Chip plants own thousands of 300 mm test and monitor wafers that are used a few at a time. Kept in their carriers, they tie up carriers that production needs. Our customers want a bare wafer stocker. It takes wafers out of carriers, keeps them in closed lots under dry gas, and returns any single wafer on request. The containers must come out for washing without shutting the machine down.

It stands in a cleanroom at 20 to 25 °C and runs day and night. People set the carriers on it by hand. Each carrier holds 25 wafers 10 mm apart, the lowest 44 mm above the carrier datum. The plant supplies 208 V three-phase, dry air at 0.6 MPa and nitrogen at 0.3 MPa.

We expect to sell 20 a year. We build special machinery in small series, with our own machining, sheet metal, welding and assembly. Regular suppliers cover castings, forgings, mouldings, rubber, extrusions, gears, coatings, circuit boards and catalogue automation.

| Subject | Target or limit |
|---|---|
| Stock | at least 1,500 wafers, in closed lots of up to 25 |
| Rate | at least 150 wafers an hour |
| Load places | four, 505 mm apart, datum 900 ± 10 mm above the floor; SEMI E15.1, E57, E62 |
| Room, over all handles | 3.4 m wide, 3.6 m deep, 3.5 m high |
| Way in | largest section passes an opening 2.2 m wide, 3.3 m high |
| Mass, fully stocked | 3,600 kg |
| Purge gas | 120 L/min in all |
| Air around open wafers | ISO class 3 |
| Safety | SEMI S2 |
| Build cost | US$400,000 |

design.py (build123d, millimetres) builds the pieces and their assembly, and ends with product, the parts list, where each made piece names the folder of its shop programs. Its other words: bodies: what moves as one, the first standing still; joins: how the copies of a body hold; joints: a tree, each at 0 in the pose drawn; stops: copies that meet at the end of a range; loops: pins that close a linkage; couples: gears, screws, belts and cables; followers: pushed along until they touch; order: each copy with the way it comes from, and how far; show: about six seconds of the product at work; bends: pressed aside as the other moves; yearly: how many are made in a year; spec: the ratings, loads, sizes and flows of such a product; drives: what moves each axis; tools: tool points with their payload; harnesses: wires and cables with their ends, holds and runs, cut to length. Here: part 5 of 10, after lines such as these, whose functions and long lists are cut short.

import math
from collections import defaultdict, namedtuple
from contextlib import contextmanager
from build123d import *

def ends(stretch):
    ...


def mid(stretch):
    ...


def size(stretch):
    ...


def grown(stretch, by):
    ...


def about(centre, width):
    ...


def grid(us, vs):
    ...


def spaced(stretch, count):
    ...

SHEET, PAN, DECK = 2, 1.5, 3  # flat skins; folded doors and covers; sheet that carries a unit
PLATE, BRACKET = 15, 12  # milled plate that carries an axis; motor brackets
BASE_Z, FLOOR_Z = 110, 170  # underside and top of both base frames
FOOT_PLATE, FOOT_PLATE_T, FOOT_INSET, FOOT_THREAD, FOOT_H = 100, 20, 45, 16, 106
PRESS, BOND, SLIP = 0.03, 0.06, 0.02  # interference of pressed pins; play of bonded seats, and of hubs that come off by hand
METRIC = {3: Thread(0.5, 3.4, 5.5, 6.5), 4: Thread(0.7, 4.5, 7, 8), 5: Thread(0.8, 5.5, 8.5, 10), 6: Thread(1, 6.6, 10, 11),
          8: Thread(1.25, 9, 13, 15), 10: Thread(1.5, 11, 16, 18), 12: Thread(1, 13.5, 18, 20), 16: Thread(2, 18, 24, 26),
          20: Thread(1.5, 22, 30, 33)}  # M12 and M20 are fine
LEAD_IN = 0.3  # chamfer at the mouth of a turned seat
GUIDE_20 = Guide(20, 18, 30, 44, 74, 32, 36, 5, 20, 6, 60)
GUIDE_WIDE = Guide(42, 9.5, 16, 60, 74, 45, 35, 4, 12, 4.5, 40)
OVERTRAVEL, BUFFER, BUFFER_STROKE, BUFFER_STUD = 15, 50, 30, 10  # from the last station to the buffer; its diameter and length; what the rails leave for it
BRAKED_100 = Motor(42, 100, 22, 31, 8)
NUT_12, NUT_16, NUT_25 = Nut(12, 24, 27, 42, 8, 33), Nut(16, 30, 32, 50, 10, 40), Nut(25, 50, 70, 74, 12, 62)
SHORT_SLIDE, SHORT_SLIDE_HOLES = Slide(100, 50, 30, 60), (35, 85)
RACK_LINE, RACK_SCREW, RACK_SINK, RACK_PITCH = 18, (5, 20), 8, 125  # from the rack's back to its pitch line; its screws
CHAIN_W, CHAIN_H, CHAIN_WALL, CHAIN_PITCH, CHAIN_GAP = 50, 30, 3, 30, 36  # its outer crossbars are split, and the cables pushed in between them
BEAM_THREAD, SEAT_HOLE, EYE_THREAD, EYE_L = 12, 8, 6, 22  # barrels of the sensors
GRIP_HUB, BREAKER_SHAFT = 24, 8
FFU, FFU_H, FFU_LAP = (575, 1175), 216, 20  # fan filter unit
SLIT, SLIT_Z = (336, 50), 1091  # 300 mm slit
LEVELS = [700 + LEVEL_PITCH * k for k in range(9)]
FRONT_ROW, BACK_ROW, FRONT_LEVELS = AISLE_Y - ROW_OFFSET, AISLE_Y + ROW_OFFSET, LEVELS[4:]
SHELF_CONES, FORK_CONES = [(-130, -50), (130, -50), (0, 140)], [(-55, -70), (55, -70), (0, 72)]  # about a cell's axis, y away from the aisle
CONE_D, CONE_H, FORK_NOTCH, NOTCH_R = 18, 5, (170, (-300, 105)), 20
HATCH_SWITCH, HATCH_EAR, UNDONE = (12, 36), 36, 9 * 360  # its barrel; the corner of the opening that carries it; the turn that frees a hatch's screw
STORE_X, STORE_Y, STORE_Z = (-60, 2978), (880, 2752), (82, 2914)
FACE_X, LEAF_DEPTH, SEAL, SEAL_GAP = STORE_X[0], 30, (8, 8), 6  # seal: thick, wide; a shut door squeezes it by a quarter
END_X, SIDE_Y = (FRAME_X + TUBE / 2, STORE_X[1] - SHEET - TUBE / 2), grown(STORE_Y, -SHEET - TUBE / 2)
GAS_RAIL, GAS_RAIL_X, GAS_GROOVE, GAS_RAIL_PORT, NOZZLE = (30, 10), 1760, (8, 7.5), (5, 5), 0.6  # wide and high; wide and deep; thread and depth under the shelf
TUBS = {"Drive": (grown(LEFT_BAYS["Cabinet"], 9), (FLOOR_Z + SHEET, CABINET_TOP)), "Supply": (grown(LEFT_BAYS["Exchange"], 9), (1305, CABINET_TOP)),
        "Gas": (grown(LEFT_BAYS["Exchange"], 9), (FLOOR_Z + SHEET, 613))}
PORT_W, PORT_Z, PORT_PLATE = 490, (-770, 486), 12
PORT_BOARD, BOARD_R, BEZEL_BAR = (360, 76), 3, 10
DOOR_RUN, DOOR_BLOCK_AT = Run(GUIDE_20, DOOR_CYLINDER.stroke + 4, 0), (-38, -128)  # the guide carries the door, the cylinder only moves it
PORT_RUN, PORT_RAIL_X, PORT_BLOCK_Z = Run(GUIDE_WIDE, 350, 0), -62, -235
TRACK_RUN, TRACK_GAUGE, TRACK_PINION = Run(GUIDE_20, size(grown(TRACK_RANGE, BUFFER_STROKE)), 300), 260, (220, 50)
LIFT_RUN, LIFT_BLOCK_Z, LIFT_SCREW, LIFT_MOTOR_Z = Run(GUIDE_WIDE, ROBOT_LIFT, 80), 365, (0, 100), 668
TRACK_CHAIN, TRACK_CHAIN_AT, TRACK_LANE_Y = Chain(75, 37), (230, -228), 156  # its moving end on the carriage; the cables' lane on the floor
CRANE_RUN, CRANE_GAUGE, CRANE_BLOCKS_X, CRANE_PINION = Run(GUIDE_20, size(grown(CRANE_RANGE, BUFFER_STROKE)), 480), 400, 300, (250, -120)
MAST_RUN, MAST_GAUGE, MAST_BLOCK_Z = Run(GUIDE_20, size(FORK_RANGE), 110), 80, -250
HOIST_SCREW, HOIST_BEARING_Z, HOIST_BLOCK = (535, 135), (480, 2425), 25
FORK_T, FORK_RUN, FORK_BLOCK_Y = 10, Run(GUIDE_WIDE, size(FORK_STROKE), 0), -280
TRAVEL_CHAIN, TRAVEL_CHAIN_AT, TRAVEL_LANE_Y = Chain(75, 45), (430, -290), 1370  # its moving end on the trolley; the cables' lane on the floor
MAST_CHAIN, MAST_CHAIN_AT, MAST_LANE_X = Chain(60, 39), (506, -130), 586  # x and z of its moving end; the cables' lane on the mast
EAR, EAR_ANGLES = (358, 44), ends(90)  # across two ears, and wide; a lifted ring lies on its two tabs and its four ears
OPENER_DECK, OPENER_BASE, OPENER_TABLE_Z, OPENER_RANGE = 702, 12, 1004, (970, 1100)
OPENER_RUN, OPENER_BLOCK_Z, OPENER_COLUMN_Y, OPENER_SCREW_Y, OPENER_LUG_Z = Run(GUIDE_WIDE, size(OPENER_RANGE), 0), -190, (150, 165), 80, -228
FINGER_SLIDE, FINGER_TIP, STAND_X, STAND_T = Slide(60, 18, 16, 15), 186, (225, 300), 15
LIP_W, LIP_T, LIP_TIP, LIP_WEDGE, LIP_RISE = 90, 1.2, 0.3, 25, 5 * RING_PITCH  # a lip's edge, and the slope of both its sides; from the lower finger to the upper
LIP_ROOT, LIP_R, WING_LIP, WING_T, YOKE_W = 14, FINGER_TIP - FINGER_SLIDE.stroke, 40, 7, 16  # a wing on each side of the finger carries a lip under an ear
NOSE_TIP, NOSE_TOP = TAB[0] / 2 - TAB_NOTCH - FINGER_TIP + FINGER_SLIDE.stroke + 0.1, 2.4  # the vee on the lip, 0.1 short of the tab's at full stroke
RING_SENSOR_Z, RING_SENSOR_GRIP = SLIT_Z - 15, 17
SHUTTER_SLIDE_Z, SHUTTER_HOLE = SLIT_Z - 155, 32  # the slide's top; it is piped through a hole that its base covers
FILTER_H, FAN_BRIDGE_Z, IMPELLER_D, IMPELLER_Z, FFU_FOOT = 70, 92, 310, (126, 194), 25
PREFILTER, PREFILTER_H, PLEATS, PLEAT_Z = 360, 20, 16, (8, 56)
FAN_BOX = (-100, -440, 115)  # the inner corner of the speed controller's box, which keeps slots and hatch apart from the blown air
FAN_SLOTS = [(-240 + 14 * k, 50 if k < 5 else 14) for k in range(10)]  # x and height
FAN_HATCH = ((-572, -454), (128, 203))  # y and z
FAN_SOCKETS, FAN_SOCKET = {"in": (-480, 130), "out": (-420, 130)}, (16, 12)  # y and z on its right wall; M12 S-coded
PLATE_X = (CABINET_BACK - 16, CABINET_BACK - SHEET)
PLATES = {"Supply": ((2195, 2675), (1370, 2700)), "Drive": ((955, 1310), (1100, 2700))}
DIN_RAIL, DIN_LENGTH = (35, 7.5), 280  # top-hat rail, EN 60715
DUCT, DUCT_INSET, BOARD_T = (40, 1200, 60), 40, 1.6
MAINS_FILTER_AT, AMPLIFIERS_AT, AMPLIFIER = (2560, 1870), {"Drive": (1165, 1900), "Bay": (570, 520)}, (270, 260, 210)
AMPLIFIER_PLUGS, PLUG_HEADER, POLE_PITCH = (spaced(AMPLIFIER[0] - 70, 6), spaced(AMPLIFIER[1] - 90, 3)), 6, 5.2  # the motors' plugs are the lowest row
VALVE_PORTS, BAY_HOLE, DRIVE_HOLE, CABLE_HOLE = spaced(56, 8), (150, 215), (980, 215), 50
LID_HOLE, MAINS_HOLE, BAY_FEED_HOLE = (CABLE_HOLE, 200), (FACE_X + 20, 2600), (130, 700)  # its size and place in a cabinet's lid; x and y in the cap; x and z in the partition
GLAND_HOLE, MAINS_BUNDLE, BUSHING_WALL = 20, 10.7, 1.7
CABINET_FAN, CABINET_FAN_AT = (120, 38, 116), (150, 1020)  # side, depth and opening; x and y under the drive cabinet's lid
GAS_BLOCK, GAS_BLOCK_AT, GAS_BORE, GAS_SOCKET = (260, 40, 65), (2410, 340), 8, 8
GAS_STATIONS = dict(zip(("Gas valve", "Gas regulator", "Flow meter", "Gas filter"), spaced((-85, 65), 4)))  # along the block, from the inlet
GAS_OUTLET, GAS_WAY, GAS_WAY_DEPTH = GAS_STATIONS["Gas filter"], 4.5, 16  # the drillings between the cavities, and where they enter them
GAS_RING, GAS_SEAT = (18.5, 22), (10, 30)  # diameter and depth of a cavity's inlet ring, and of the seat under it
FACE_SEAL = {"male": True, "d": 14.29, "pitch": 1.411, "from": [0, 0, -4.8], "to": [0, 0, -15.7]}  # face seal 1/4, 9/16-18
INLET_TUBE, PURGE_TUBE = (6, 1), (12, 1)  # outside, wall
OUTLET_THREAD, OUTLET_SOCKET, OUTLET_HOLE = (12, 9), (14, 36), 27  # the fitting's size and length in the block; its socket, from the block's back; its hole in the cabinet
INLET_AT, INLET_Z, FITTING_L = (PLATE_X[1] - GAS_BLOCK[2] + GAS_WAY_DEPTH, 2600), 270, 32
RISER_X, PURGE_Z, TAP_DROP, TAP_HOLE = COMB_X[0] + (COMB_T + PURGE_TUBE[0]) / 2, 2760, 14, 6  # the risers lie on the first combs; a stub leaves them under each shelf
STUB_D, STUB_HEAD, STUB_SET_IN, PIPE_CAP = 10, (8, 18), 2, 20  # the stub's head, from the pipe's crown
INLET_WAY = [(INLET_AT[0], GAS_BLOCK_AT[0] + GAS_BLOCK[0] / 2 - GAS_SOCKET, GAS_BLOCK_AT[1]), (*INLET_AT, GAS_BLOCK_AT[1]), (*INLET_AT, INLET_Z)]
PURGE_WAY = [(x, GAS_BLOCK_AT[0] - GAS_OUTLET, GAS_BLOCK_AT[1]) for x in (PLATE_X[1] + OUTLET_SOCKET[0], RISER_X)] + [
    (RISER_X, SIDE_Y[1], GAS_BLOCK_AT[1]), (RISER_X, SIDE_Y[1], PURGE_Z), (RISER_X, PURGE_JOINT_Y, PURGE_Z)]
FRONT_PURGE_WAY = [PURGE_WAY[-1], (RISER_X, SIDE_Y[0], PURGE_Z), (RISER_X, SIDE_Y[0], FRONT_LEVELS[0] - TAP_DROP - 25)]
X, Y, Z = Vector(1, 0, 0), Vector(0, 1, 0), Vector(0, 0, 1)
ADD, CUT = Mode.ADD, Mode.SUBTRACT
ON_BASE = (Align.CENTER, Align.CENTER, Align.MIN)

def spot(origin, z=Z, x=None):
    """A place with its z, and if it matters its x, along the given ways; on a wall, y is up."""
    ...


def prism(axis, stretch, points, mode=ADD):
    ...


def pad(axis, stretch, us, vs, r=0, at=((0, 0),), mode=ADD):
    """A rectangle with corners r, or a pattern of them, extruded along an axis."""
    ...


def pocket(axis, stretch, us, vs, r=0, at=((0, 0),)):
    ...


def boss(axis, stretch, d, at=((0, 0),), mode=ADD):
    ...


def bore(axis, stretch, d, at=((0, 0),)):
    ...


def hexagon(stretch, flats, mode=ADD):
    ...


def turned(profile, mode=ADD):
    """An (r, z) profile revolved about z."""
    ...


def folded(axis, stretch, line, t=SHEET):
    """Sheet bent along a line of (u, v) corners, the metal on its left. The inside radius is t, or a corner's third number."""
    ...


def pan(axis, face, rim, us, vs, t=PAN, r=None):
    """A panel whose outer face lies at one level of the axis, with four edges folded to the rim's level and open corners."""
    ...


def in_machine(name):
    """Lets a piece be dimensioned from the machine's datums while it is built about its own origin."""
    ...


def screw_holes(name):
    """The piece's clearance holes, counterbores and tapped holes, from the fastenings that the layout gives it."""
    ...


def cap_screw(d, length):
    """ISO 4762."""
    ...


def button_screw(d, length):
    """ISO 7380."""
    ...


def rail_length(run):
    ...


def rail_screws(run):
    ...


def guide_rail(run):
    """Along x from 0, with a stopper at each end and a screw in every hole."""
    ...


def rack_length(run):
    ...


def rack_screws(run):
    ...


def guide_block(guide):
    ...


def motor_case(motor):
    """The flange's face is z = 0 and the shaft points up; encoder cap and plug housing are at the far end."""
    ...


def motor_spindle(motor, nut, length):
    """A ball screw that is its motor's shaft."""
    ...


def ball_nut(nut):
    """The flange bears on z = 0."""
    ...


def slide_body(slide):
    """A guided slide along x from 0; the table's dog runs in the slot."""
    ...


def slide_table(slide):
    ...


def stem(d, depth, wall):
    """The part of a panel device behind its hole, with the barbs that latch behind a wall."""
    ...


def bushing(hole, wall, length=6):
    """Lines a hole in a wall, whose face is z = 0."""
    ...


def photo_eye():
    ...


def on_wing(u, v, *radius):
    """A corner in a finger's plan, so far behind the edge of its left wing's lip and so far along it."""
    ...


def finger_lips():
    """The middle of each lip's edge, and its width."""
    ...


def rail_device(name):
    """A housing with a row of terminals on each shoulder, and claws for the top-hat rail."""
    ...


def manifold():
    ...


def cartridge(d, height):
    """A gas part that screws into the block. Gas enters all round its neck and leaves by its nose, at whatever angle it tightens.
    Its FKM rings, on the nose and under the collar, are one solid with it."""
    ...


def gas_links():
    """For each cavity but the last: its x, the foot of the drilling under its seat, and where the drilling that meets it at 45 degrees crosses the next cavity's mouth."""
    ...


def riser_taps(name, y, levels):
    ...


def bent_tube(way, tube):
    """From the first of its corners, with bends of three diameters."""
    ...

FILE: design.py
def make_opener_base():
    with BuildPart() as piece:
        prism("z", (-OPENER_BASE, 0), [(-STAND_X[1], -30), (-180, -90), (180, -90), (STAND_X[1], -30), (STAND_X[1], 30), (180, 175), (-180, 175), (-STAND_X[1], 30)])
        pocket("z", (-OPENER_BASE, 0), 120, (-30, 110), 15, grid(ends(250), [0]))
        pocket("z", (-OPENER_BASE, 0), BRAKED_100.pilot + 0.1, (-100, OPENER_SCREW_Y))
        bore("z", (-OPENER_BASE, 0), BRAKED_100.pilot + 0.1, [(0, OPENER_SCREW_Y)])
        screw_holes("Opener base")
    return piece.part


def make_opener_column():
    with BuildPart() as piece:
        prism("y", (0, size(OPENER_COLUMN_Y)), [(-60, 0), (60, 0), (60, 30), (30, 255), (-30, 255), (-60, 30)])
        screw_holes("Opener column")
    return piece.part


def make_opener_rail():
    with BuildPart() as piece:
        guide_rail(OPENER_RUN)
    return piece.part


def make_opener_block():
    with BuildPart() as piece:
        guide_block(GUIDE_WIDE)
        screw_holes("Opener block")
    return piece.part


def make_opener_carriage():
    with BuildPart() as piece:
        back, lug = OPENER_COLUMN_Y[0] - GUIDE_WIDE.height, (OPENER_LUG_Z - 15, OPENER_LUG_Z)
        prism("x", 62, [(back, -10), (back - 20, -10), (back - 20, lug[1], 10), (OPENER_SCREW_Y - 16, lug[1]), (OPENER_SCREW_Y - 16, lug[0]), (back, lug[0])])
        pocket("z", lug, NUT_12.body + 0.5, (0, OPENER_SCREW_Y))
        bore("z", lug, NUT_12.body + 0.5, [(0, OPENER_SCREW_Y)])
        screw_holes("Opener carriage")
    return piece.part


def make_opener_motor():
    with BuildPart() as piece:
        motor_case(BRAKED_100)
        screw_holes("Opener motor")
    return piece.part


def make_opener_screw():
    with BuildPart() as piece:
        motor_spindle(BRAKED_100, NUT_12, 200)
    return piece.part


def make_opener_nut():
    with BuildPart() as piece:
        ball_nut(NUT_12)
        screw_holes("Opener nut")
    return piece.part


def make_opener_table():
    with BuildPart() as piece:
        prism("z", (-10, 0), [(-148, -70, 10), (148, -70, 10), (148, 158, 115), (-148, 158, 115)])
        pocket("z", (-10, 0), *FORK_NOTCH, NOTCH_R)
        bore("z", (-10, 0), 6, SHELF_CONES)
        screw_holes("Opener table")
    return piece.part


def make_finger_stand():
    with BuildPart() as piece:
        pad("y", STAND_T, size(STAND_X), (0, SLIT_Z + LIP_RISE + 12 - OPENER_DECK))
        pocket("y", STAND_T, (RING_SENSOR_GRIP - size(STAND_X) / 2, size(STAND_X)), about(RING_SENSOR_Z - 2 - OPENER_DECK, 18), 4)  # for the ring sensor's lead
        screw_holes("Finger stand")
    return piece.part


def make_finger_slide_body():
    """Two ways, one above the other, each with its own motor."""
    with BuildPart() as body:
        with Locations((0, 0, 0), (0, LIP_RISE, 0)):
            slide_body(FINGER_SLIDE)
        pad("z", (0, 15), (-32, -1), grown((0, LIP_RISE), FINGER_SLIDE.width / 2))
        pad("z", (0, 3), (-32, FINGER_SLIDE.length), grown((0, LIP_RISE), FINGER_SLIDE.width / 2))
        screw_holes("Finger slide body")
    return body.part


def make_finger_slide_table():
    with BuildPart() as piece:
        slide_table(FINGER_SLIDE)
        screw_holes("Finger slide table")
    return piece.part


def make_finger():
    """Its three lips go in under a tab and two ears without touching them, and take the weight only as the table sinks; its nose centres the ring.
    The wings are thinner, so that the wafer passes between them."""
    with BuildPart() as finger:
        side, root, back = STAND_T / 2 + FINGER_SLIDE.height, LIP_ROOT, LIP_ROOT + YOKE_W
        ramp, mitre = (LIP_T - LIP_TIP) / 2 / math.tan(math.radians(LIP_WEDGE)), math.tan(math.radians(EAR_ANGLES[1] / 2))
        prism("z", 12, [(root, -LIP_W / 2), (back, -LIP_W / 2), (back, side, 3), (96, side), (96, side + 8), (back, side + 8, 3), (back, LIP_W / 2), (root, LIP_W / 2)])
        pad("z", 12, (root, back), 150)
        wing = [(root, (LIP_R + root) * mitre, 4), on_wing(root, WING_LIP / 2), on_wing(back, WING_LIP / 2, 4), (back, (LIP_R + back) * mitre, 20)]
        prism("z", WING_T, [(p[0], -p[1], *p[2:]) for p in wing] + wing[::-1])
        half = [(0, LIP_TIP / 2), (ramp, LIP_T / 2), (root + 1, LIP_T / 2)]
        for at, width in finger_lips():
            with Locations(at):
                prism("y", width, half + [(x, -z) for x, z in half[::-1]])
                for hand in (hand for hand in (1, -1) if hand * at.position.Y < 1):
                    edge, beside = hand * width / 2, hand * (width / 2 + 4)
                    prism("z", LIP_T, [(root - 4, 0), (root - 4, edge), (root, edge, 3), (root, beside), (root + 1, beside), (root + 1, 0)])
        flank = [(root, root - NOSE_TIP, 3), (root, 12), (root + 1, 12)]
        prism("z", (0, NOSE_TOP), [(NOSE_TIP, 0, 2), *flank, *((p[0], -p[1], *p[2:]) for p in flank[::-1])])
        screw_holes("Finger")
    return finger.part


def make_ring_sensor():
    """Sees that a cell is there, and measures the height of each tab as the table passes it."""
    with BuildPart() as sensor:
        photo_eye()
    return sensor.part


def make_shutter():
    """From the slit's middle on the partition's back; it is cranked out to its slide. It opens downward, and its valve rests at open:
    without air or current it goes away from the wafer."""
    with BuildPart() as piece:
        foot = SHUTTER_SLIDE_Z - SLIT_Z - SHORT_SLIDE_HOLES[1] - 10
        folded("x", SLIT[0] + 20, [(1, 32), (1, -38), (SHORT_SLIDE.height, -38), (SHORT_SLIDE.height, foot)])
        screw_holes("Shutter")
    return piece.part


# ==================== Pieces: fan filter units ====================

def make_fan_case():
    """With a foot at each end, the filter below, a slotted inlet in the prefilter's frame, and the motor on a bridge."""
    with BuildPart() as piece:
        inside, face, top = [side - 2 * PAN for side in FFU], [side - 2 * FFU_LAP for side in FFU], (FFU_H - PAN, FFU_H)
        pad("z", (0, FFU_H), *FFU, PAN)
        pad("z", (0, PAN), FFU[0] - 10, FFU[1] + 2 * FFU_FOOT)
        pocket("z", (FILTER_H, top[0]), *inside)
        pocket("z", (0, FILTER_H), *face)
        folds = [(x, PLEAT_Z[k % 2]) for k, x in enumerate(spaced(face[0], 2 * PLEATS + 1))]
        prism("y", face[1], folds + [(x, z + 4) for x, z in folds[::-1]])
        pad("z", (FAN_BOX[2], FFU_H), (PAN - FFU[0] / 2, FAN_BOX[0]), (PAN - FFU[1] / 2, FAN_BOX[1]))
        pocket("z", (FAN_BOX[2] + PAN, top[0]), (PAN - FFU[0] / 2, FAN_BOX[0] - PAN), (PAN - FFU[1] / 2, FAN_BOX[1] - PAN))
        pad("z", (FFU_H, FFU_H + PREFILTER_H), PREFILTER, PREFILTER)
        pocket("z", (FFU_H, FFU_H + PREFILTER_H), PREFILTER - 2 * PAN, PREFILTER - 2 * PAN)
        pad("z", (FAN_BRIDGE_Z - 3, FAN_BRIDGE_Z), inside[0], 140)
        boss("z", (FAN_BRIDGE_Z, IMPELLER_Z[0] - 4), 130)
        boss("z", (FAN_BRIDGE_Z, IMPELLER_Z[0] + 36), 60)
        for row in spaced(192, 13):
            pocket("z", top, 2 * round(math.sqrt(108 ** 2 - row ** 2)), about(row, 11))
        for x, height in FAN_SLOTS:
            pocket("y", about(-FFU[1] / 2, 6), about(x, 6), (FFU_H - 12 - height, FFU_H - 12))
        pocket("x", about(-FFU[0] / 2, 6), *FAN_HATCH, 4)
        boss("x", (FFU[0] / 2, FFU[0] / 2 + FAN_SOCKET[1]), FAN_SOCKET[0], list(FAN_SOCKETS.values()))
        screw_holes("Fan case")
    return piece.part


def make_fan_impeller():
    with BuildPart() as piece:
        low, high = IMPELLER_Z
        boss("z", (low - 3.9, low + 46), 100)
        boss("z", (low, low + 2), IMPELLER_D)
        with PolarLocations(0, 7):
            prism("z", (low, high), [(105, 0), (107, 0), (131, 78), (129, 78)])
        turned([(110, high - 1), (IMPELLER_D / 2, high - 1), (IMPELLER_D / 2, high + 1), (112, high + 1), (112, high + 17), (110, high + 17)])
        bore("z", (low - 4, low + 36.1), 60.06)
    return piece.part


# ==================== Pieces: electrics and gas ====================

def make_supply_plate():
    with BuildPart() as piece:
        with in_machine("Supply plate"):
            pan("x", *PLATE_X, *PLATES["Supply"], DECK)
        screw_holes("Supply plate")
    return piece.part


def make_drive_plate():
    with BuildPart() as piece:
        with in_machine("Drive plate"):
            pan("x", *PLATE_X, *PLATES["Drive"], DECK)
        screw_holes("Drive plate")
    return piece.part


def make_mains_gland():
    with BuildPart() as piece:
        hexagon((0, 5), 24)
        turned([(0, 0), (10, 0), (10, 24, 4), (0, 24)])
        hexagon((10, 19), 24)
        stem(GLAND_HOLE, PAN + 2.5, PAN)
        bore("z", (-PAN - 2.5, 24), MAINS_BUNDLE)
    return piece.part


def make_cable_bushing():
    with BuildPart() as piece:
        bushing(CABLE_HOLE, SHEET)
    return piece.part


def make_deck_bushing():
    with BuildPart() as piece:
        bushing(CABLE_HOLE, DECK)
    return piece.part


def make_fan_bushing():
    with BuildPart() as piece:
        bushing(GLAND_HOLE, SHEET)
    return piece.part


def make_wall_sleeve():
    """From the drive cabinet through the partition."""
    with BuildPart() as piece:
        bushing(CABLE_HOLE, SHEET, TUBS["Drive"][0][0] + 2 * SHEET - STORE_Y[0])
    return piece.part


def make_breaker():
    with BuildPart() as piece:
        pad("z", (0, 4), 75, 160)
        pad("z", (0, 68), 75, 130, 2)
        pad("z", (68, 105), 70, 80, 4)
        bore("z", (70, 105), 16.06)
        bore("z", (80, 90), 22.06)
        bore("z", (64, 68), 10, grid(spaced(50, 3), ends(108)))
        screw_holes("Breaker")
    return piece.part


def make_breaker_shaft():
    with BuildPart() as shaft:
        boss("z", (70.05, 105), 16)
        boss("z", (80.05, 89.95), 22)
        pad("z", (105, PLATE_X[0] - FACE_X - 10), BREAKER_SHAFT, BREAKER_SHAFT)
    return shaft.part


def make_mains_filter():
    with BuildPart() as piece:
        pad("z", (0, 2), 60, 230)
        pad("z", (0, 85), 60, 170, 2)
        pad("z", (30, 55), 44, 196)
        screw_holes("Mains filter")
    return piece.part


def make_top_hat_rail():
    with BuildPart() as piece:
        half = [(DIN_RAIL[0] / 2 - 4, 0, 0.4), (DIN_RAIL[0] / 2 - 4, DIN_RAIL[1] - 1, 0.4), (DIN_RAIL[0] / 2, DIN_RAIL[1] - 1)]
        folded("x", DIN_LENGTH, [(-p[0], *p[1:]) for p in half[::-1]] + half, 1)
        screw_holes("Top-hat rail")
    return piece.part


def make_contactor():
    with BuildPart() as piece:
        rail_device("Contactor")
    return piece.part


def make_branch_breakers():
    with BuildPart() as piece:
        rail_device("Branch breakers")
    return piece.part


def make_safety_controller():
    with BuildPart() as piece:
        rail_device("Safety controller")
    return piece.part


def make_power_supply():
    with BuildPart() as piece:
        rail_device("Power supply")
    return piece.part


def make_terminal_strip():
    with BuildPart() as piece:
        rail_device("Terminal strip")
    return piece.part


def make_motion_controller():
    with BuildPart() as piece:
        rail_device("Motion controller")
    return piece.part


def make_signal_module():
    with BuildPart() as piece:
        rail_device("Signal module")
    return piece.part


def make_wiring_duct():
    with BuildPart() as piece:
        pad("z", (0, DUCT[2]), *DUCT[:2])
        pocket("z", (2, DUCT[2] - 2), DUCT[0] - 4, DUCT[1])
        pocket("x", DUCT[0], 12, (14, DUCT[2] - 6), at=grid(spaced(DUCT[1] - 50, 24), [0]))
    return piece.part


def make_servo_amplifier():
    with BuildPart() as piece:
        w, h, d = AMPLIFIER
        pad("z", (0, 4), w, h + 40)
        pad("z", (0, d), w, h)
        pocket("z", (8, 60), 8, h, at=grid(spaced(w - 30, 17), [0]))
        pad("z", (d, d + PLUG_HEADER), 12, 36, at=grid(*AMPLIFIER_PLUGS))
        screw_holes("Servo amplifier")
    return piece.part


def make_backup_supply():
    with BuildPart() as piece:
        pad("z", (0, 220), 150, 300, 6)
        pocket("x", (-75, -72), 200, 4, at=grid([0], spaced((40, 140), 11)))
    return piece.part


def make_cabinet_fan():
    """Blows the store's clean air down over the amplifier and out through the vent door."""
    with BuildPart() as piece:
        side, depth, opening = CABINET_FAN
        pad("z", (0, depth), side, side, 8)
        stem(opening, 6, SHEET)
        bore("z", (-6, depth - 2), opening - 6)
        for radius in spaced((25, 50), 5):
            turned([(radius, 0), (radius + 4.5, 0), (radius + 4.5, depth), (radius, depth)], CUT)
        for spoke in ((side, 4), (4, side)):
            pad("z", (depth - 2, depth), *spoke)
        boss("z", (4, depth), 44)
        with PolarLocations(0, 7):
            prism("x", (18, 52), [(-9, 8), (-7.5, 8), (9, 30), (7.5, 30)])
    return piece.part


def make_oxygen_sensor():
    """Hangs through the supply cabinet's floor into the store's air."""
    with BuildPart() as piece:
        turned([(0, 0), (32, 0), (32, 8), (18, 14), (18, 45, 3), (0, 45)])
        bore("z", (42, 45), 24)
        stem(LID_HOLE[0], 24, SHEET)
    return piece.part


def make_computer():
    with BuildPart() as piece:
        pad("z", (0, 3), 340, 220)
        pad("z", (0, 95), 290, 220, 4)
        pocket("z", (80, 95), 6, 220, at=grid(spaced(264, 23), [0]))
        screw_holes("Computer")
    return piece.part


def make_valve_manifold():
    with BuildPart() as piece:
        manifold()
        screw_holes("Valve manifold")
    return piece.part


def make_port_manifold():
    """Without current, dock and door stay where they are, the clamp shuts and the cups keep their vacuum, which only the release valve vents.
    A regulator under the dock's valve holds its push to 72 N."""
    with BuildPart() as piece:
        manifold()
        pad("z", (46, 58), 62, about(mid(tuple(VALVE_PORTS[4:6])), 13))
        screw_holes("Port manifold")
    return piece.part


def make_port_board():
    """Lamp and valve drivers and sensor inputs; it is soldered to the lamps' pins."""
    with BuildPart() as piece:
        pad("z", (0, BOARD_T), *PORT_BOARD, BOARD_R)
    return piece.part


def make_gas_block():
    """Four stepped cavities in series: the seat of each is drilled through to the inlet ring of the next."""
    with BuildPart() as block:
        (length, width, top), stations = GAS_BLOCK, grid(GAS_STATIONS.values(), [0])
        pad("z", (0, top), length, width)
        for d, depth in (GAS_RING, GAS_SEAT):
            bore("z", (top - depth, top), d, stations)
        bore("x", (-length / 2, stations[0][0]), GAS_WAY, [(0, top - GAS_WAY_DEPTH)])
        bore("x", (-length / 2, GAS_SOCKET - length / 2), INLET_TUBE[0], [(0, top - GAS_WAY_DEPTH)])
        for x, foot, mouth in gas_links():
            bore("z", (foot - 3, top), GAS_WAY + 2, [(x, 0)])
            with Locations(spot((x, 0, foot), (X + Z).normalized(), Y)):
                Cylinder(GAS_WAY / 2, math.hypot(mouth - x, top - foot), align=ON_BASE, mode=CUT)
        bore("z", (0, top), GAS_BORE, [(GAS_OUTLET, 0)])
        screw_holes("Gas block")
    return block.part


def make_gas_valve():
    with BuildPart() as piece:
        cartridge(34, 62)
    return piece.part


def make_gas_regulator():
    with BuildPart() as piece:
        cartridge(42, 85)
    return piece.part


def make_flow_meter():
    with BuildPart() as piece:
        cartridge(38, 55)
    return piece.part


def make_gas_filter():
    with BuildPart() as piece:
        cartridge(30, 100)
    return piece.part


def make_inlet_pipe():
    with BuildPart() as piece:
        bent_tube(INLET_WAY, INLET_TUBE)
    return piece.part


def make_inlet_fitting():
    """The bead's tip is z = 0."""
    with BuildPart() as piece:
        turned([(0, -0.4), (3.4, -0.4), (3.7, 0), (4.15, 0), (4.45, -0.4), (6.1, -0.4), (6.1, -4.8), (7.145, -4.8), (7.145, -15.7), (INLET_TUBE[0] / 2, -15.7), (INLET_TUBE[0] / 2, -FITTING_L), (0, -FITTING_L)])  # face seal 1/4
        hexagon((-22, -15.7), 15.9)
        bore("z", (-FITTING_L, 0), 4.6)
    return piece.part


def make_outlet_fitting():
    """It seals on the block at z = 0; its nut swages two ferrules onto the pipe."""
    with BuildPart() as piece:
        boss("z", (-OUTLET_THREAD[1], 0), OUTLET_THREAD[0])
        boss("z", (0, OUTLET_SOCKET[1]), 19)
        for nut in ((0, 9), (OUTLET_SOCKET[1] - 17, OUTLET_SOCKET[1])):
            hexagon(nut, 22)
        bore("z", (-OUTLET_THREAD[1], OUTLET_SOCKET[0]), GAS_BORE)
        bore("z", OUTLET_SOCKET, PURGE_TUBE[0])
    return piece.part


def make_supply_nut():
    with BuildPart() as piece:
        hexagon((-12, 8.6), 19.05)
        boss("z", (8.6, 28), INLET_TUBE[0])
        bore("z", (-12, 0), FACE_SEAL["d"])
        bore("z", (0, 28), 4.6)
    return piece.part


def make_purge_pipe():
    """Rises behind the back shelves, with a tap for each, and crosses over the aisle."""
    with BuildPart() as pipe:
        bent_tube(PURGE_WAY, PURGE_TUBE)
        riser_taps("Purge pipe", SIDE_Y[1], LEVELS)
    return pipe.part


def make_front_purge_pipe():
    """Comes down behind the front shelves; it has a tap for each, and ends in a cap."""
    with BuildPart() as pipe:
        bent_tube(FRONT_PURGE_WAY, PURGE_TUBE)
        riser_taps("Front purge pipe", SIDE_Y[0], FRONT_LEVELS)
    return pipe.part


def make_pipe_stub():
    """Set into a riser and welded all round. A hose fitting screws into its M5 port, and seals on its face."""
    with BuildPart() as piece:
        neck, head, (low, top) = (TAP_HOLE - BOND) / 2, STUB_D / 2, STUB_HEAD
        turned([(0, -STUB_SET_IN), (neck, -STUB_SET_IN), (neck, low - 2), (head, low), (head, top - LEAD_IN), (head - LEAD_IN, top), (0, top)])
        bore("z", (-STUB_SET_IN, top), GAS_RAIL_PORT[0] - METRIC[GAS_RAIL_PORT[0]].pitch)
        screw_holes("Pipe stub")
    return piece.part


def make_pipe_cap():
    """Butt welded to the end of the main."""
    with BuildPart() as piece:
        turned([(0, 0), (PURGE_TUBE[0] / 2, 0), (PURGE_TUBE[0] / 2, PIPE_CAP, 1.5), (0, PIPE_CAP)])
        bore("z", (0, PIPE_CAP - 2), PURGE_TUBE[0] - 2 * PURGE_TUBE[1])
    return piece.part


def make_pipe_clip():
    """The pipe lies along x."""
    with BuildPart() as piece:
        r = PURGE_TUBE[0] / 2
        pad("z", (0, 3), 14, (0, 24))
        prism("x", 14, [(-r - 2, 0), (r + 2, 0), (r + 2, 2 * r + 2, r + 1), (-r - 2, 2 * r + 2, r + 1)])
        bore("x", 14, 2 * r, [(0, r)])
        pocket("z", (0, r), 14, 2 * r)
        screw_holes("Pipe clip")
    return piece.part


# ==================== Pieces: screws ====================

def make_cap_screw(d, length):
    with BuildPart() as piece:
        cap_screw(d, length)
    return piece.part


def make_button_screw(d, length):
    with BuildPart() as piece:
        button_screw(d, length)
    return piece.part


# ==================== Materials and bought parts ====================

PANEL_GREY, BLACK, WHITE = "#d4d3ce paint", "black plastic", "#f2f2f0 plastic"


def chain_of(chain):
    return bought(f"cleanroom energy chain 34 x 24 inside, radius {chain.radius}, {chain.links} links of {CHAIN_PITCH}, with steel end links", BLACK, 14 * chain.links)


def end_link_of(chain):
    return bought(chain_of(chain)["bought"], "zinc steel", 100)


def barrel(d, length):
    return [{"male": True, "d": d, "pitch": METRIC[d].pitch, "from": [0, 0, 0], "to": [0, 0, -length]}]


def shanks(places, d, length, top, sink):
    return [{"male": True, "d": d, "pitch": METRIC[d].pitch, "from": [x, y, 0], "to": [x, y, top - sink - length]} for x, y in places]


def guide_of(run):
    kind, blocks = "linear guide 20" if run.guide == GUIDE_20 else "wide linear guide 42", "two blocks" if run.spread else "one block"
    return f"{kind}, {blocks}, rail {rail_length(run):g} with stoppers and an M{run.guide.thread} x {run.guide.screw_l} every {run.guide.pitch}"


def rail_of(run):
    return bought(guide_of(run), "steel", round(rail_length(run) * (2.35 if run.guide == GUIDE_20 else 2.85)), threads=shanks(*rail_screws(run)))


def made(material, finish):
    return {"material": material, "finish": finish}


def bought(name, finish, grams, **more):
    return {"bought": name, "finish": finish, "grams": grams, **more}


FRAME = made("mild steel S235", PANEL_GREY)
PAINTED = made("steel DC01", PANEL_GREY)
LIFT_OFF = made("aluminium 5052-H32", PANEL_GREY)  # service panels that one person carries
ANODISED = made("aluminium 6061-T6", "aluminium")
ALU_SHEET = made("aluminium 5052-H32", "aluminium")
WHITE_SHEET = made("aluminium 5052-H32", "#f2f2f0 paint")
STAINLESS = made("stainless steel 304", "stainless steel")
PEEK = made("PEEK ESD", BLACK)
FAN_UNIT = "fan filter unit 1175 x 575 with EC motor, speed controller and ULPA U15 filter, 208 V 170 W"
PORT_DRIVE = "ball screw 12 x 10 x 475 on a braked servo motor, 0.32 N m at 1500 rpm, with absolute encoder and RS-485 driver, 24 V 50 W"
TRACK_DRIVE = f"rack drive: braked servo motor 200 V 400 W, planetary gearhead 5:1 with fitted pinion, module 2, 20 teeth, rack {rack_length(TRACK_RUN):g} with an M5 x 20 every {RACK_PITCH}"
CRANE_DRIVE = f"rack drive: braked servo motor 200 V 750 W, planetary gearhead 5:1 with fitted pinion, module 2, 20 teeth, rack {rack_length(CRANE_RUN):g} with an M5 x 20 every {RACK_PITCH}"
GALVANISED, GAS_STEEL, GREY = made("galvanised steel DX51D", "zinc steel"), made("stainless steel 316L", "stainless steel"), "#9b9da0 plastic"

PIECES = {
    "Foot plate": FRAME,
    "Levelling foot": bought("levelling foot M16 x 75 with lock nut, base 60, stainless", "stainless steel", 420, threads=[{"male": True, "d": FOOT_THREAD, "pitch": 2, "from": [0, 0, BASE_Z - FOOT_PLATE_T], "to": [0, 0, FOOT_H]}]),
    "Paddle latch body": bought("flush paddle cam latch 72 x 118, snap-in", BLACK, 110),
    "Paddle latch lever": bought("flush paddle cam latch 72 x 118, snap-in", BLACK, 70),
    "Swing latch body": bought("swing handle cam latch 28 x 154, snap-in", "chrome", 180),
    "Swing latch lever": bought("swing handle cam latch 28 x 154, snap-in", "chrome", 110),
    "Flush latch body": bought("flush handle cam latch 26 x 112, snap-in", "steel", 120),
    "Flush latch lever": bought("flush handle cam latch 26 x 112, snap-in", "steel", 90),
    "Short cam": bought("latch cam 39 mm, square 7", "zinc steel", 18),
    "Long cam": bought("latch cam 76 mm, square 7", "zinc steel", 34),
    "Escape cam": bought("latch cam 76 mm with inside handle, square 7", "#c0281e paint", 72),
    "Keeper": made("mild steel S235", "zinc steel"),
    "Door switch": bought("two-channel non-contact inductive door interlock switch, 7 mm range, die-cast housing, 24 V", "#a8322a paint", 120),
    "Cam lock": bought("quarter-turn key lock with inside release, double-D 19 x 16, snap-in, grip 42", "chrome", 20),
    "Lock plug": bought("quarter-turn key lock with inside release, double-D 19 x 16, snap-in, grip 42", "chrome", 40),
    "Side lock cam": bought("offset lock cam 76 mm, offset 22, square 7", "zinc steel", 42),
    "Aisle lock cam": bought("offset lock cam 84 mm with inside handle, offset 56, square 7", "#c0281e paint", 98),
    "Stop guard": bought("self-adhesive guard for an emergency stop, SEMI S2", "#d9c27c plastic", 25),
    "Stop button": bought("emergency stop button 22 mm, mushroom 40, 2 NC, latching", "#7c2f2a plastic", 45),
    "Pressure gauge": bought("digital pressure switch 38 x 38 with panel clip, 24 V 1 W", WHITE, 45),
    "Amber lamp": bought("snap-in LED indicator 16 mm, amber, 24 V 0.4 W", "#d8c67c plastic", 8),
    "Green lamp": bought("snap-in LED indicator 16 mm, green, 24 V 0.4 W", "#4d6657 plastic", 8),
    "Red lamp": bought("snap-in LED indicator 16 mm, red, 24 V 0.4 W", "#8c4c4c plastic", 8),
    "Short slide body": bought("air slide table cylinder, twin 12 bore, 60 stroke, with reed switches", "aluminium", 330),
    "Short slide table": bought("air slide table cylinder, twin 12 bore, 60 stroke, with reed switches", "steel", 250),
    "Cell cone": PEEK,
    "Rotary case": bought("strain wave servo actuator 130 x 60, 50:1, 20 N m, cross-roller output, 200 V 150 W", BLACK, 2200),
    "Rotary output": bought("strain wave servo actuator 130 x 60, 50:1, 20 N m, cross-roller output, 200 V 150 W", "steel", 900),
    "Buffer": bought("cellular polyurethane crane buffer 50 x 50, stud M10, 100 J in 30 of stroke", "#c9b46a plastic", 90, threads=barrel(BUFFER_STUD, BRACKET)),
    "Buffer block": FRAME,
    "Tall buffer block": FRAME,
    "Front post": FRAME,
    "Back post": FRAME,
    "Front base rail": FRAME,
    "Front floor rail": FRAME,
    "Console post": FRAME,
    "Port lintel": FRAME,
    "Front top rail": FRAME,
    "Front roof rail": FRAME,
    "Header post": FRAME,
    "Left header rail": FRAME,
    "Right header rail": FRAME,
    "Port wall": made("mild steel S235", "#6f6f6b paint"),
    "Port ledge": made("mild steel S235", "#6f6f6b paint"),
    "Track bed": FRAME,
    "Front floor": PAINTED,
    "Bay deck": PAINTED,
    "Front roof": PAINTED,
    "Plinth": PAINTED,
    "Console panel": PAINTED,
    "Corner panel": PAINTED,
    "Door jamb": PAINTED,
    "End panel": LIFT_OFF,
    "Lap strip": FRAME,
    "Grey panel": made("steel DC01", "#8d8c87 paint"),
    "Left header panel": PAINTED,
    "Right header panel": PAINTED,
    "Header window panel": PAINTED,
    "Header end panel": PAINTED,
    "Header pane": made("PC ESD", "#3a382c clear"),
    "Thumb screw": bought("knurled thumb screw M4 x 10, nylon head", WHITE, 3, threads=[{"male": True, "d": 4, "pitch": 0.7, "from": [0, 0, 0], "to": [0, 0, -10]}]),
    "Air box": made("steel DC01", "#66655c paint"),
    "Regulator": bought("filter regulator G1/4 with bracket, 0.05 to 0.7 MPa", "#d9d8d0 plastic", 210),
    "Signal tower": bought("wall signal tower, five LED tiers, 24 V 6 W", "#f4f2ee plastic", 450),
    "Buzzer": bought("panel sounder 82 x 82, snap-in, 24 V 2 W", BLACK, 160),
    "Cover strip": PAINTED,
    "Blank plug": bought("snap-in hole plug 40 mm", WHITE, 12),
    "Monitor bezel": PAINTED,
    "Monitor": bought("19 inch open-frame LCD monitor, 24 V 30 W", "#4b4b4d plastic", 4200),
    "Upper hatch": PAINTED,
    "Lower hatch": PAINTED,
    "Hatch hinge foot": bought("half-concealed hinge 100 mm, stainless", "steel", 20, material="stainless steel 304"),
    "Hatch hinge leaf": bought("half-concealed hinge 100 mm, stainless", "steel", 45, material="stainless steel 304"),
    "Hatch switch": bought("two-channel plunger interlock switch, barrel M12 x 1 with lock nut and lead, 24 V", "#a8322a plastic", 30, threads=barrel(HATCH_SWITCH[0], SHEET)),
    "Flush pull": bought("snap-in flush pull 104 x 50", "#e6e4de plastic", 25),
    "Grommet": bought("snap-in cable grommet 40 mm", WHITE, 12),
    "Tie bridge": bought("weld-on cable tie bridge 24 x 10", PANEL_GREY, 3, material="mild steel S235"),
    "Switch box": PAINTED,
    "Switch plate": made("aluminium 5052-H32", "#17171c paint"),
    "Power button": bought("lit square push button 16 mm, snap-in, white, 24 V", WHITE, 15),
    "Square button": bought("square push button 16 mm, snap-in, black, 24 V", "#2c2c2e plastic", 15),
    "Round button": bought("round push button 16 mm, snap-in, 24 V", "#dcdcda plastic", 14),
    "Key switch": bought("key selector switch 16 mm with key, snap-in, 24 V", "chrome", 30),
    "Tray": made("steel DC01", "#e4e3de paint"),
    "Tray hinge foot": bought("folding shelf torque hinge 44 mm, 3 N m, stop at 90 degrees", "steel", 110),
    "Tray hinge arm": bought("folding shelf torque hinge 44 mm, 3 N m, stop at 90 degrees", "steel", 90),
    "Keyboard": bought("compact USB keyboard 282 x 180, 5 V 0.5 W", WHITE, 520),
    "Mouse": bought("USB mouse, 5 V 0.5 W", BLACK, 85),
    "Side door": PAINTED,
    "Side pane": made("PC ESD", "#101018 clear"),
    "Pane frame": PAINTED,
    "Porthole cover": PAINTED,
    "Key cap": bought("snap-in lock cover 40 mm, black", BLACK, 20),
    "Door bumper": bought("snap-in door bumper 20 x 18", "#a9a9a5 plastic", 6),
    "Bay door": PAINTED,
    "Blank plate": PAINTED,
    "Flag hinge pin": bought("weld-on flag hinge 12 x 66", PANEL_GREY, 45, material="mild steel S235"),
    "Flag hinge socket": bought("weld-on flag hinge 12 x 66", "steel", 35, material="mild steel S235"),
    "Door post": FRAME,
    "Corner post": FRAME,
    "Store base rail": FRAME,
    "Store floor rail": FRAME,
    "Wall post": FRAME,
    "Cabinet rail": FRAME,
    "Aisle rail": FRAME,
    "Exchange rail": FRAME,
    "Store top rail": FRAME,
    "Store roof rail": FRAME,
    "Bench leg": FRAME,
    "Bench beam": FRAME,
    "Crane bed": FRAME,
    "Near floor": PAINTED,
    "Far floor": PAINTED,
    "Store roof": PAINTED,
    "Left partition": PAINTED,
    "Middle partition": PAINTED,
    "Right partition": PAINTED,
    "Back comb": FRAME,
    "Front comb": FRAME,
    "Shelf": ALU_SHEET,
    "Front shelf": ALU_SHEET,
    "Gas rail": ANODISED,
    "Drive tub": PAINTED,
    "Supply tub": PAINTED,
    "Gas tub": PAINTED,
    "Narrow lid": PAINTED,
    "Wide lid": PAINTED,
    "Near cap": PAINTED,
    "Far cap": PAINTED,
    "Transom": PAINTED,
    "Aisle trim": PAINTED,
    "Aisle sill": PAINTED,

    "Stop panel": PAINTED,
    "Stop recess": PAINTED,
    "Mode selector": bought("selector switch 22 mm, two positions, snap-in, 24 V", BLACK, 35),
    "Exchange panel": PAINTED,
    "Exchange spacer": bought("bond-on spacer 12 x 34.5 for M4, aluminium", "aluminium", 9),
    "Exchange strip": made("acrylic", BLACK),
    "Drawer release": bought("snap-in release switch with recessed key plate 96 x 56, 24 V", "#6d6c68 plastic", 80),
    "Drive door": PAINTED,
    "Vent door": PAINTED,
    "Supply door": PAINTED,
    "Gas door": PAINTED,
    "Aisle door": PAINTED,
    "Aisle pane": made("PC ESD", "#7a6400 clear"),
    "Transom pane": made("PC ESD", "#7a6400 clear"),
    "Gas pane": made("PC ESD", "#0c0b06 clear"),
    "Drive door seal": bought("self-adhesive EPDM foam strip 8 x 8, 3 m", "black rubber", 31, material="foam"),
    "Supply door seal": bought("self-adhesive EPDM foam strip 8 x 8, 2.6 m", "black rubber", 27, material="foam"),
    "Aisle door seal": bought("self-adhesive EPDM foam strip 8 x 8, 5.5 m", "black rubber", 56, material="foam"),
    "Hidden hinge neck": bought("concealed gooseneck cabinet hinge, weld-on", "zinc steel", 28, material="mild steel S235"),
    "Hidden hinge block": bought("concealed gooseneck cabinet hinge, weld-on", "zinc steel", 20, material="mild steel S235"),
    "Edge hinge pin": bought("weld-on edge hinge 10 x 56", PANEL_GREY, 48, material="mild steel S235"),
    "Edge hinge socket": bought("weld-on edge hinge 10 x 56", "steel", 34, material="mild steel S235"),
    "Isolator handle": bought("door handle for a moulded-case breaker, 78 x 84, lockable", BLACK, 120),
    "Isolator grip": bought("door handle for a moulded-case breaker, 78 x 84, lockable", BLACK, 70),
    "Back panel": PAINTED,
    "Back corner panel": PAINTED,
    "Near end panel": LIFT_OFF,
    "Far end panel": PAINTED,
    "Drawer bed": PAINTED,
    "Runner channel": bought("ball-bearing drawer slide 26 x 10 x 700, travel 500, with detent", "zinc steel", 330),
    "Runner bar": bought("ball-bearing drawer slide 26 x 10 x 700, travel 500, with detent", "zinc steel", 300),
    "Drawer": PAINTED,
    "Drawer end": PAINTED,
    "Drawer front": PAINTED,
    "Drawer lock": bought("magnetic guard lock with monitoring contact, 300 N, 24 V 4 W", "#a8322a plastic", 380),
    "Port plate": ANODISED,
    "Port jack": {"bought": "ISO4017 M10x80"},
    "Port bezel": WHITE_SHEET,
    "Bezel bar": ANODISED,
    "Lamp strip": made("acrylic", BLACK),
    "Pedestal cover": WHITE_SHEET,
    "Pedestal eye": bought("infrared hand-over transceiver 50 x 50 with adhesive flange, SEMI E84, 24 V 2 W", BLACK, 60),
    "Table base": ANODISED,
    "Table cover": made("ABS", WHITE),
    "Table button": bought("snap-in access push button 62 x 34, 24 V", "#e4e3dd plastic", 20),
    "Dock slide body": bought("air slide table cylinder, twin 16 bore, 70 stroke, with reed switches", "aluminium", 650),
    "Dock slide table": bought("air slide table cylinder, twin 16 bore, 70 stroke, with reed switches", "blackened steel", 450),
    "Dock plate": ANODISED,
    "Kinematic pin": STAINLESS,
    "Seat sensor": bought("snap-in plunger seating switch 8 mm, 24 V", BLACK, 6),
    "Clamp actuator case": bought("vane rotary air actuator, size 10, 90 degrees, with reed switch", "aluminium", 60),
    "Clamp actuator shaft": bought("vane rotary air actuator, size 10, 90 degrees, with reed switch", "steel", 4),
    "Clamp head": STAINLESS,
    "Beam sensor": bought("photoelectric sensor, barrel M12 x 1, 24 V", BLACK, 14, threads=barrel(BEAM_THREAD, PORT_PLATE + 6)),
    "Beam sender": bought("through-beam photoelectric sender, barrel M6, with lead, 24 V", "steel", 4, threads=barrel(EYE_THREAD, EYE_L)),
    "Beam receiver": bought("through-beam photoelectric receiver, barrel M6, with lead, 24 V", "steel", 4, threads=barrel(EYE_THREAD, EYE_L)),
    "Port door": made("aluminium 6061-T6", "#a3a3a0 anodised"),
    "Door pin": STAINLESS,
    "Door cup": bought("flat suction cup 40 mm, conductive silicone", "#c4c4c0 plastic", 3, material="silicone"),
    "Mapping sensor": bought("reflective laser wafer mapping sensor 12 mm, snap-in, 24 V 1 W", BLACK, 14),
    "Latch key": made("stainless steel 17-4PH", "stainless steel"),
    "Key crank": STAINLESS,
    "Key slide body": bought("miniature slide actuator, ball spindle of 1 mm lead, stepper motor size 25 folded beside it, absolute encoder and RS-485 driver, 24 V 10 W", BLACK, 260),
    "Key slide table": bought("miniature slide actuator, ball spindle of 1 mm lead, stepper motor size 25 folded beside it, absolute encoder and RS-485 driver, 24 V 10 W", "steel", 50),
    "Key bar": STAINLESS,
    "Door cover": ALU_SHEET,
    "Door arm": ANODISED,
    "Door carriage": ANODISED,
    "Port motor bracket": ANODISED,
    "Port rail": rail_of(PORT_RUN),
    "Port block": bought(guide_of(PORT_RUN), "steel", 220),
    "Door rail": rail_of(DOOR_RUN),
    "Door block": bought(guide_of(DOOR_RUN), "steel", 300),
    "Door saddle": ANODISED,
    "Door cylinder": bought("free-mount air cylinder, 16 bore, 60 stroke, with reed switches", "aluminium", 170),
    "Door piston": bought("free-mount air cylinder, 16 bore, 60 stroke, with reed switches", "steel", 40),
    "Port motor": bought(PORT_DRIVE, BLACK, 700),
    "Port screw": bought(PORT_DRIVE, "steel", 420),
    "Port nut": bought(PORT_DRIVE, "steel", 130),
    "Carrier shell": bought("300 mm front-opening shipping box, shell", "clear", 3000, material="PC", prop=True),
    "Carrier door": bought("300 mm front-opening shipping box, door", "clear", 1000, material="PC", prop=True),
    "Carrier back plate": bought("300 mm front-opening shipping box, card holder", WHITE, 90, material="PC", prop=True),
    "Track rail": rail_of(TRACK_RUN),
    "Track block": bought(guide_of(TRACK_RUN), "steel", 300),
    "Track rack": bought(TRACK_DRIVE, "steel", 4700, threads=shanks(*rack_screws(TRACK_RUN))),
    "Track pinion": bought(TRACK_DRIVE, "steel", 280),
    "Track motor": bought(TRACK_DRIVE, BLACK, 2850),
    "Robot carriage": ANODISED,
    "Robot spine": ANODISED,
    "Robot lift rail": rail_of(LIFT_RUN),
    "Robot lift block": bought(guide_of(LIFT_RUN), "steel", 220),
    "Lift shelf": ANODISED,
    "Lift motor bracket": ANODISED,
    "Robot lift motor": bought("ball screw 16 x 10 x 400 on a braked servo motor 200 V 200 W", BLACK, 1400),
    "Robot lift screw": bought("ball screw 16 x 10 x 400 on a braked servo motor 200 V 200 W", "steel", 700),
    "Robot lift nut": bought("ball screw 16 x 10 x 400 on a braked servo motor 200 V 200 W", "steel", 230),
    "Robot drum": STAINLESS,
    "Drum cap": ANODISED,
    "Track chain": chain_of(TRACK_CHAIN),
    "Track end link": end_link_of(TRACK_CHAIN),
    "Track bracket": ALU_SHEET,
    "Lift grommet": bought("split strain relief grommet, 20 seat, 10 bore", "black rubber", 5, material="rubber EPDM"),
    "Column foot": ANODISED,
    "Column": ANODISED,
    "Shoulder": ANODISED,
    "Reach motor": bought("hollow-shaft servo motor 200 V 100 W with strain wave gearhead 50:1 and rotary vacuum union", BLACK, 1000),
    "Reach motor shaft": bought("hollow-shaft servo motor 200 V 100 W with strain wave gearhead 50:1 and rotary vacuum union", "steel", 70),
    "Shoulder bearing inner": bought("crossed roller bearing CRBH 5013, 50 x 80 x 13, preloaded, sealed", "steel", 90),
    "Shoulder bearing outer": bought("crossed roller bearing CRBH 5013, 50 x 80 x 13, preloaded, sealed", "steel", 200),
    "Bearing retainer": STAINLESS,
    "Key hole plug": {"bought": "ISO4026 M6x6"},
    "Arm bearing inner": {"bought": "BEARING 6803"},
    "Arm bearing outer": {"bought": "BEARING 6803"},
    "Upper arm": ANODISED,
    "Upper arm lid": ANODISED,
    "Shoulder pulley": ANODISED,
    "Elbow post": STAINLESS,
    "Spigot seal": {"bought": "ORING 5.5x1.5", "material": "rubber FKM"},
    "Set screw": {"bought": "ISO4026 M4x8"},
    "Elbow pulley": ANODISED,
    "Upper belt": bought("endless steel-cord polyurethane timing belt HTD 630-5M-9", "black rubber", 14, material="rubber PU"),
    "Forearm": ANODISED,
    "Forearm lid": ANODISED,
    "Forearm pulley": ANODISED,
    "Wrist post": STAINLESS,
    "Wrist pulley": ANODISED,
    "Forearm belt": bought("endless steel-cord polyurethane timing belt HTD 630-5M-9", "black rubber", 14, material="rubber PU"),
    "Wrist block": ANODISED,
    "Blade": made("aluminium 7075-T6", "#5c5b58 anodised"),
    "Blade membrane": STAINLESS,
    "Vacuum pad": PEEK,
    "Edge rest": PEEK,
    "Wafer": bought("silicon wafer 300 mm", "#596170 paint", 128, prop=True),
    "Aligner stand": ALU_SHEET,
    "Aligner motor": bought("hollow-shaft servo motor with driver and rotary vacuum union, 24 V 36 W", BLACK, 480),
    "Aligner motor shaft": bought("hollow-shaft servo motor with driver and rotary vacuum union, 24 V 36 W", "steel", 18),
    "Aligner chuck": PEEK,
    "Edge sensor": bought("through-beam line sensor for wafer edges, with mark reader, 24 V 6 W", BLACK, 420),
    "Crane rail": rail_of(CRANE_RUN),
    "Crane block": bought(guide_of(CRANE_RUN), "steel", 300),
    "Crane rack": bought(CRANE_DRIVE, "steel", 6000, threads=shanks(*rack_screws(CRANE_RUN))),
    "Crane pinion": bought(CRANE_DRIVE, "steel", 350),
    "Travel motor": bought(CRANE_DRIVE, BLACK, 6200),
    "Crane motor": bought("braked servo motor 200 V 750 W with planetary gearhead 5:1", BLACK, 6200),
    "Crane motor shaft": bought("braked servo motor 200 V 750 W with planetary gearhead 5:1", "steel", 190),
    "Trolley": ANODISED,
    "Mast": made("aluminium 6063-T6", "aluminium"),
    "Mast rail": rail_of(MAST_RUN),
    "Mast block": bought(guide_of(MAST_RUN), "steel", 300),
    "Mast head": ANODISED,
    "Travel chain": chain_of(TRAVEL_CHAIN),
    "Travel end link": end_link_of(TRAVEL_CHAIN),
    "Travel bracket": ALU_SHEET,
    "Mast chain": chain_of(MAST_CHAIN),
    "Mast end link": end_link_of(MAST_CHAIN),
    "Mast bracket": ALU_SHEET,
    "Hoist bearing block": ANODISED,
    "Hoist bearing inner": {"bought": "BEARING 6204"},
    "Hoist bearing outer": {"bought": "BEARING 6204"},
    "Hoist screw": bought("ball screw 25 x 50 x 2035, machined ends", "steel", 7600, threads=[{"male": True, "d": 20, "pitch": 1, "from": [0, 0, HOIST_BLOCK], "to": [0, 0, HOIST_BLOCK + 14]}]),
    "Hoist nut": bought("ball screw 25 x 50 x 2035, machined ends", "steel", 1000),
    "Hoist lock nut": bought("bearing lock nut M20 x 1", "blackened steel", 35, threads=[{"male": False, "d": 20, "pitch": 1, "from": [0, 0, 0], "to": [0, 0, 11]}]),
    "Hoist coupling": bought("disc coupling 44 x 50 with clamp hubs, keyed bores 17 and 20", "aluminium", 160),
    "Hoist back plate": ANODISED,
    "Hoist rib": ANODISED,
    "Hoist arm": ANODISED,
    "Fork beam": ANODISED,
    "Fork rail": rail_of(FORK_RUN),
    "Fork block": bought(guide_of(FORK_RUN), "steel", 220),
    "Fork motor bracket": ANODISED,
    "Fork bearing block": ANODISED,
    "Fork bearing inner": {"bought": "BEARING 608"},
    "Fork bearing outer": {"bought": "BEARING 608"},
    "Fork motor": bought("ball screw 12 x 20 x 707 on a servo motor 200 V 100 W", BLACK, 480),
    "Fork screw": bought("ball screw 12 x 20 x 707 on a servo motor 200 V 100 W", "steel", 630),
    "Fork nut": bought("ball screw 12 x 20 x 707 on a servo motor 200 V 100 W", "steel", 130),
    "Fork saddle": ANODISED,
    "Fork": ANODISED,
    "Cell ring": made("PC ESD", "#2b2b2e plastic"),
    "Cell base": made("PC ESD", "#2b2b2e plastic"),
    "Cell lid": made("PC ESD", "#2b2b2e plastic"),
    "Cell filter": bought("ePTFE ULPA vent filter 47 mm with adhesive rim, 250 Pa at 5.3 cm/s", WHITE, 0.3),
    "Purge seal": bought("axial lip seal 22 x 30 x 3.5, FKM 60 Shore A", "black rubber", 1, material="rubber FKM"),
    "Stored cell": bought("closed cell of 25 rings with its wafers", "#2b2b2e plastic", 6000, prop=True),
    "Opener base": ANODISED,
    "Opener column": ANODISED,
    "Opener rail": rail_of(OPENER_RUN),
    "Opener block": bought(guide_of(OPENER_RUN), "steel", 220),
    "Opener carriage": ANODISED,
    "Opener motor": bought("ball screw 12 x 5 x 200 on a braked servo motor 200 V 100 W", BLACK, 700),
    "Opener screw": bought("ball screw 12 x 5 x 200 on a braked servo motor 200 V 100 W", "steel", 185),
    "Opener nut": bought("ball screw 12 x 5 x 200 on a braked servo motor 200 V 100 W", "steel", 130),
    "Opener table": ANODISED,
    "Finger stand": ANODISED,
    "Finger slide body": bought("miniature slide actuator with two tables, 15 stroke, two stepper motors with one RS-485 driver, 1 mm lead, 24 V 8 W", BLACK, 150),
    "Finger slide table": bought("miniature slide actuator with two tables, 15 stroke, two stepper motors with one RS-485 driver, 1 mm lead, 24 V 8 W", "steel", 50),
    "Finger": made("aluminium 7075-T6", "#5c5b58 anodised"),
    "Ring sensor": bought("reflective laser sensor, spot 0.2, barrel M6, with lead, 24 V", "steel", 4, threads=barrel(EYE_THREAD, EYE_L)),
    "Shutter": ALU_SHEET,
    "Fan case": bought(FAN_UNIT, "aluminium", 9400, inside="#3a3a3a paint"),
    "Fan impeller": bought(FAN_UNIT, "aluminium", 1300),
    "Supply plate": GALVANISED,
    "Drive plate": GALVANISED,
    "Mains gland": bought("snap-in cable gland 20 mm, grips 7 to 13, polyamide", GREY, 11),
    "Cable bushing": bought("snap bushing for a 50 mm hole in 2 mm sheet, nylon", BLACK, 3),
    "Deck bushing": bought("snap bushing for a 50 mm hole in 3 mm sheet, nylon", BLACK, 3),
    "Fan bushing": bought("snap bushing for a 20 mm hole in 2 mm sheet, nylon", WHITE, 1),
    "Wall sleeve": bought("snap-in wall sleeve 50 mm, cut to length, nylon", BLACK, 14),
    "Breaker": bought("moulded-case breaker, 3 poles, 208 V 20 A, with rotary drive and door shaft", BLACK, 1150),
    "Breaker shaft": bought("moulded-case breaker, 3 poles, 208 V 20 A, with rotary drive and door shaft", "zinc steel", 150),
    "Mains filter": bought("three-phase mains filter 208 V 30 A", "steel", 1300),
    "Top-hat rail": bought("top-hat rail 35 x 7.5 x 280", "zinc steel", 100),
    "Contactor": bought("safety contactor with mirror contact, 3 poles, 25 A, coil 24 V 5 W", GREY, 480),
    "Branch breakers": bought("row of miniature breakers, 6 poles, 208 V 6 A, on a busbar with feed-through terminals", WHITE, 750),
    "Safety controller": bought("safety controller, 20 inputs, 4 outputs, 24 V 8 W", "#e0b81e plastic", 520),
    "Power supply": bought("rail power supply 208 V to 24 V 480 W", "aluminium", 1500),
    "Terminal strip": bought("strip of 28 rail terminals 2.5 mm2, with fuse and earth terminals and bridges", GREY, 380),
    "Motion controller": bought("motion controller, 16 servo and 4 stepper axes, with inputs and outputs, 24 V 20 W", BLACK, 700),
    "Signal module": bought("remote input and output module, 16 inputs, 8 outputs, RS-485, 24 V 3 W", GREY, 260),
    "Wiring duct": bought("self-adhesive slotted wiring duct 40 x 60 x 1200 with lid", GREY, 520),
    "Servo amplifier": bought("six-axis servo amplifier for one-cable motors, with safe torque off, 208 V 2.5 kW", "#3b3c40 plastic", 9500),
    "Backup supply": bought("battery backup with charger, 24 V 20 A, 12 Ah", BLACK, 11000),
    "Cabinet fan": bought("snap-in cabinet fan 120 x 38 with finger guard, 24 V 7 W, 180 m3/h", BLACK, 290),
    "Oxygen sensor": bought("snap-in oxygen transmitter 50 mm, 0 to 25 %, 4 to 20 mA, two alarm contacts that open under 19.5 %, 24 V 2 W", GREY, 140),
    "Computer": bought("fanless industrial computer, 24 V 90 W", "#3b3c40 plastic", 5200),
    "Valve manifold": bought("manifold of two vacuum ejectors with check and release valves, and two 5/2 spring-return solenoid valves, 4 mm push-in ports, 24 V 0.4 W each", "#c9c9c4 plastic", 330),
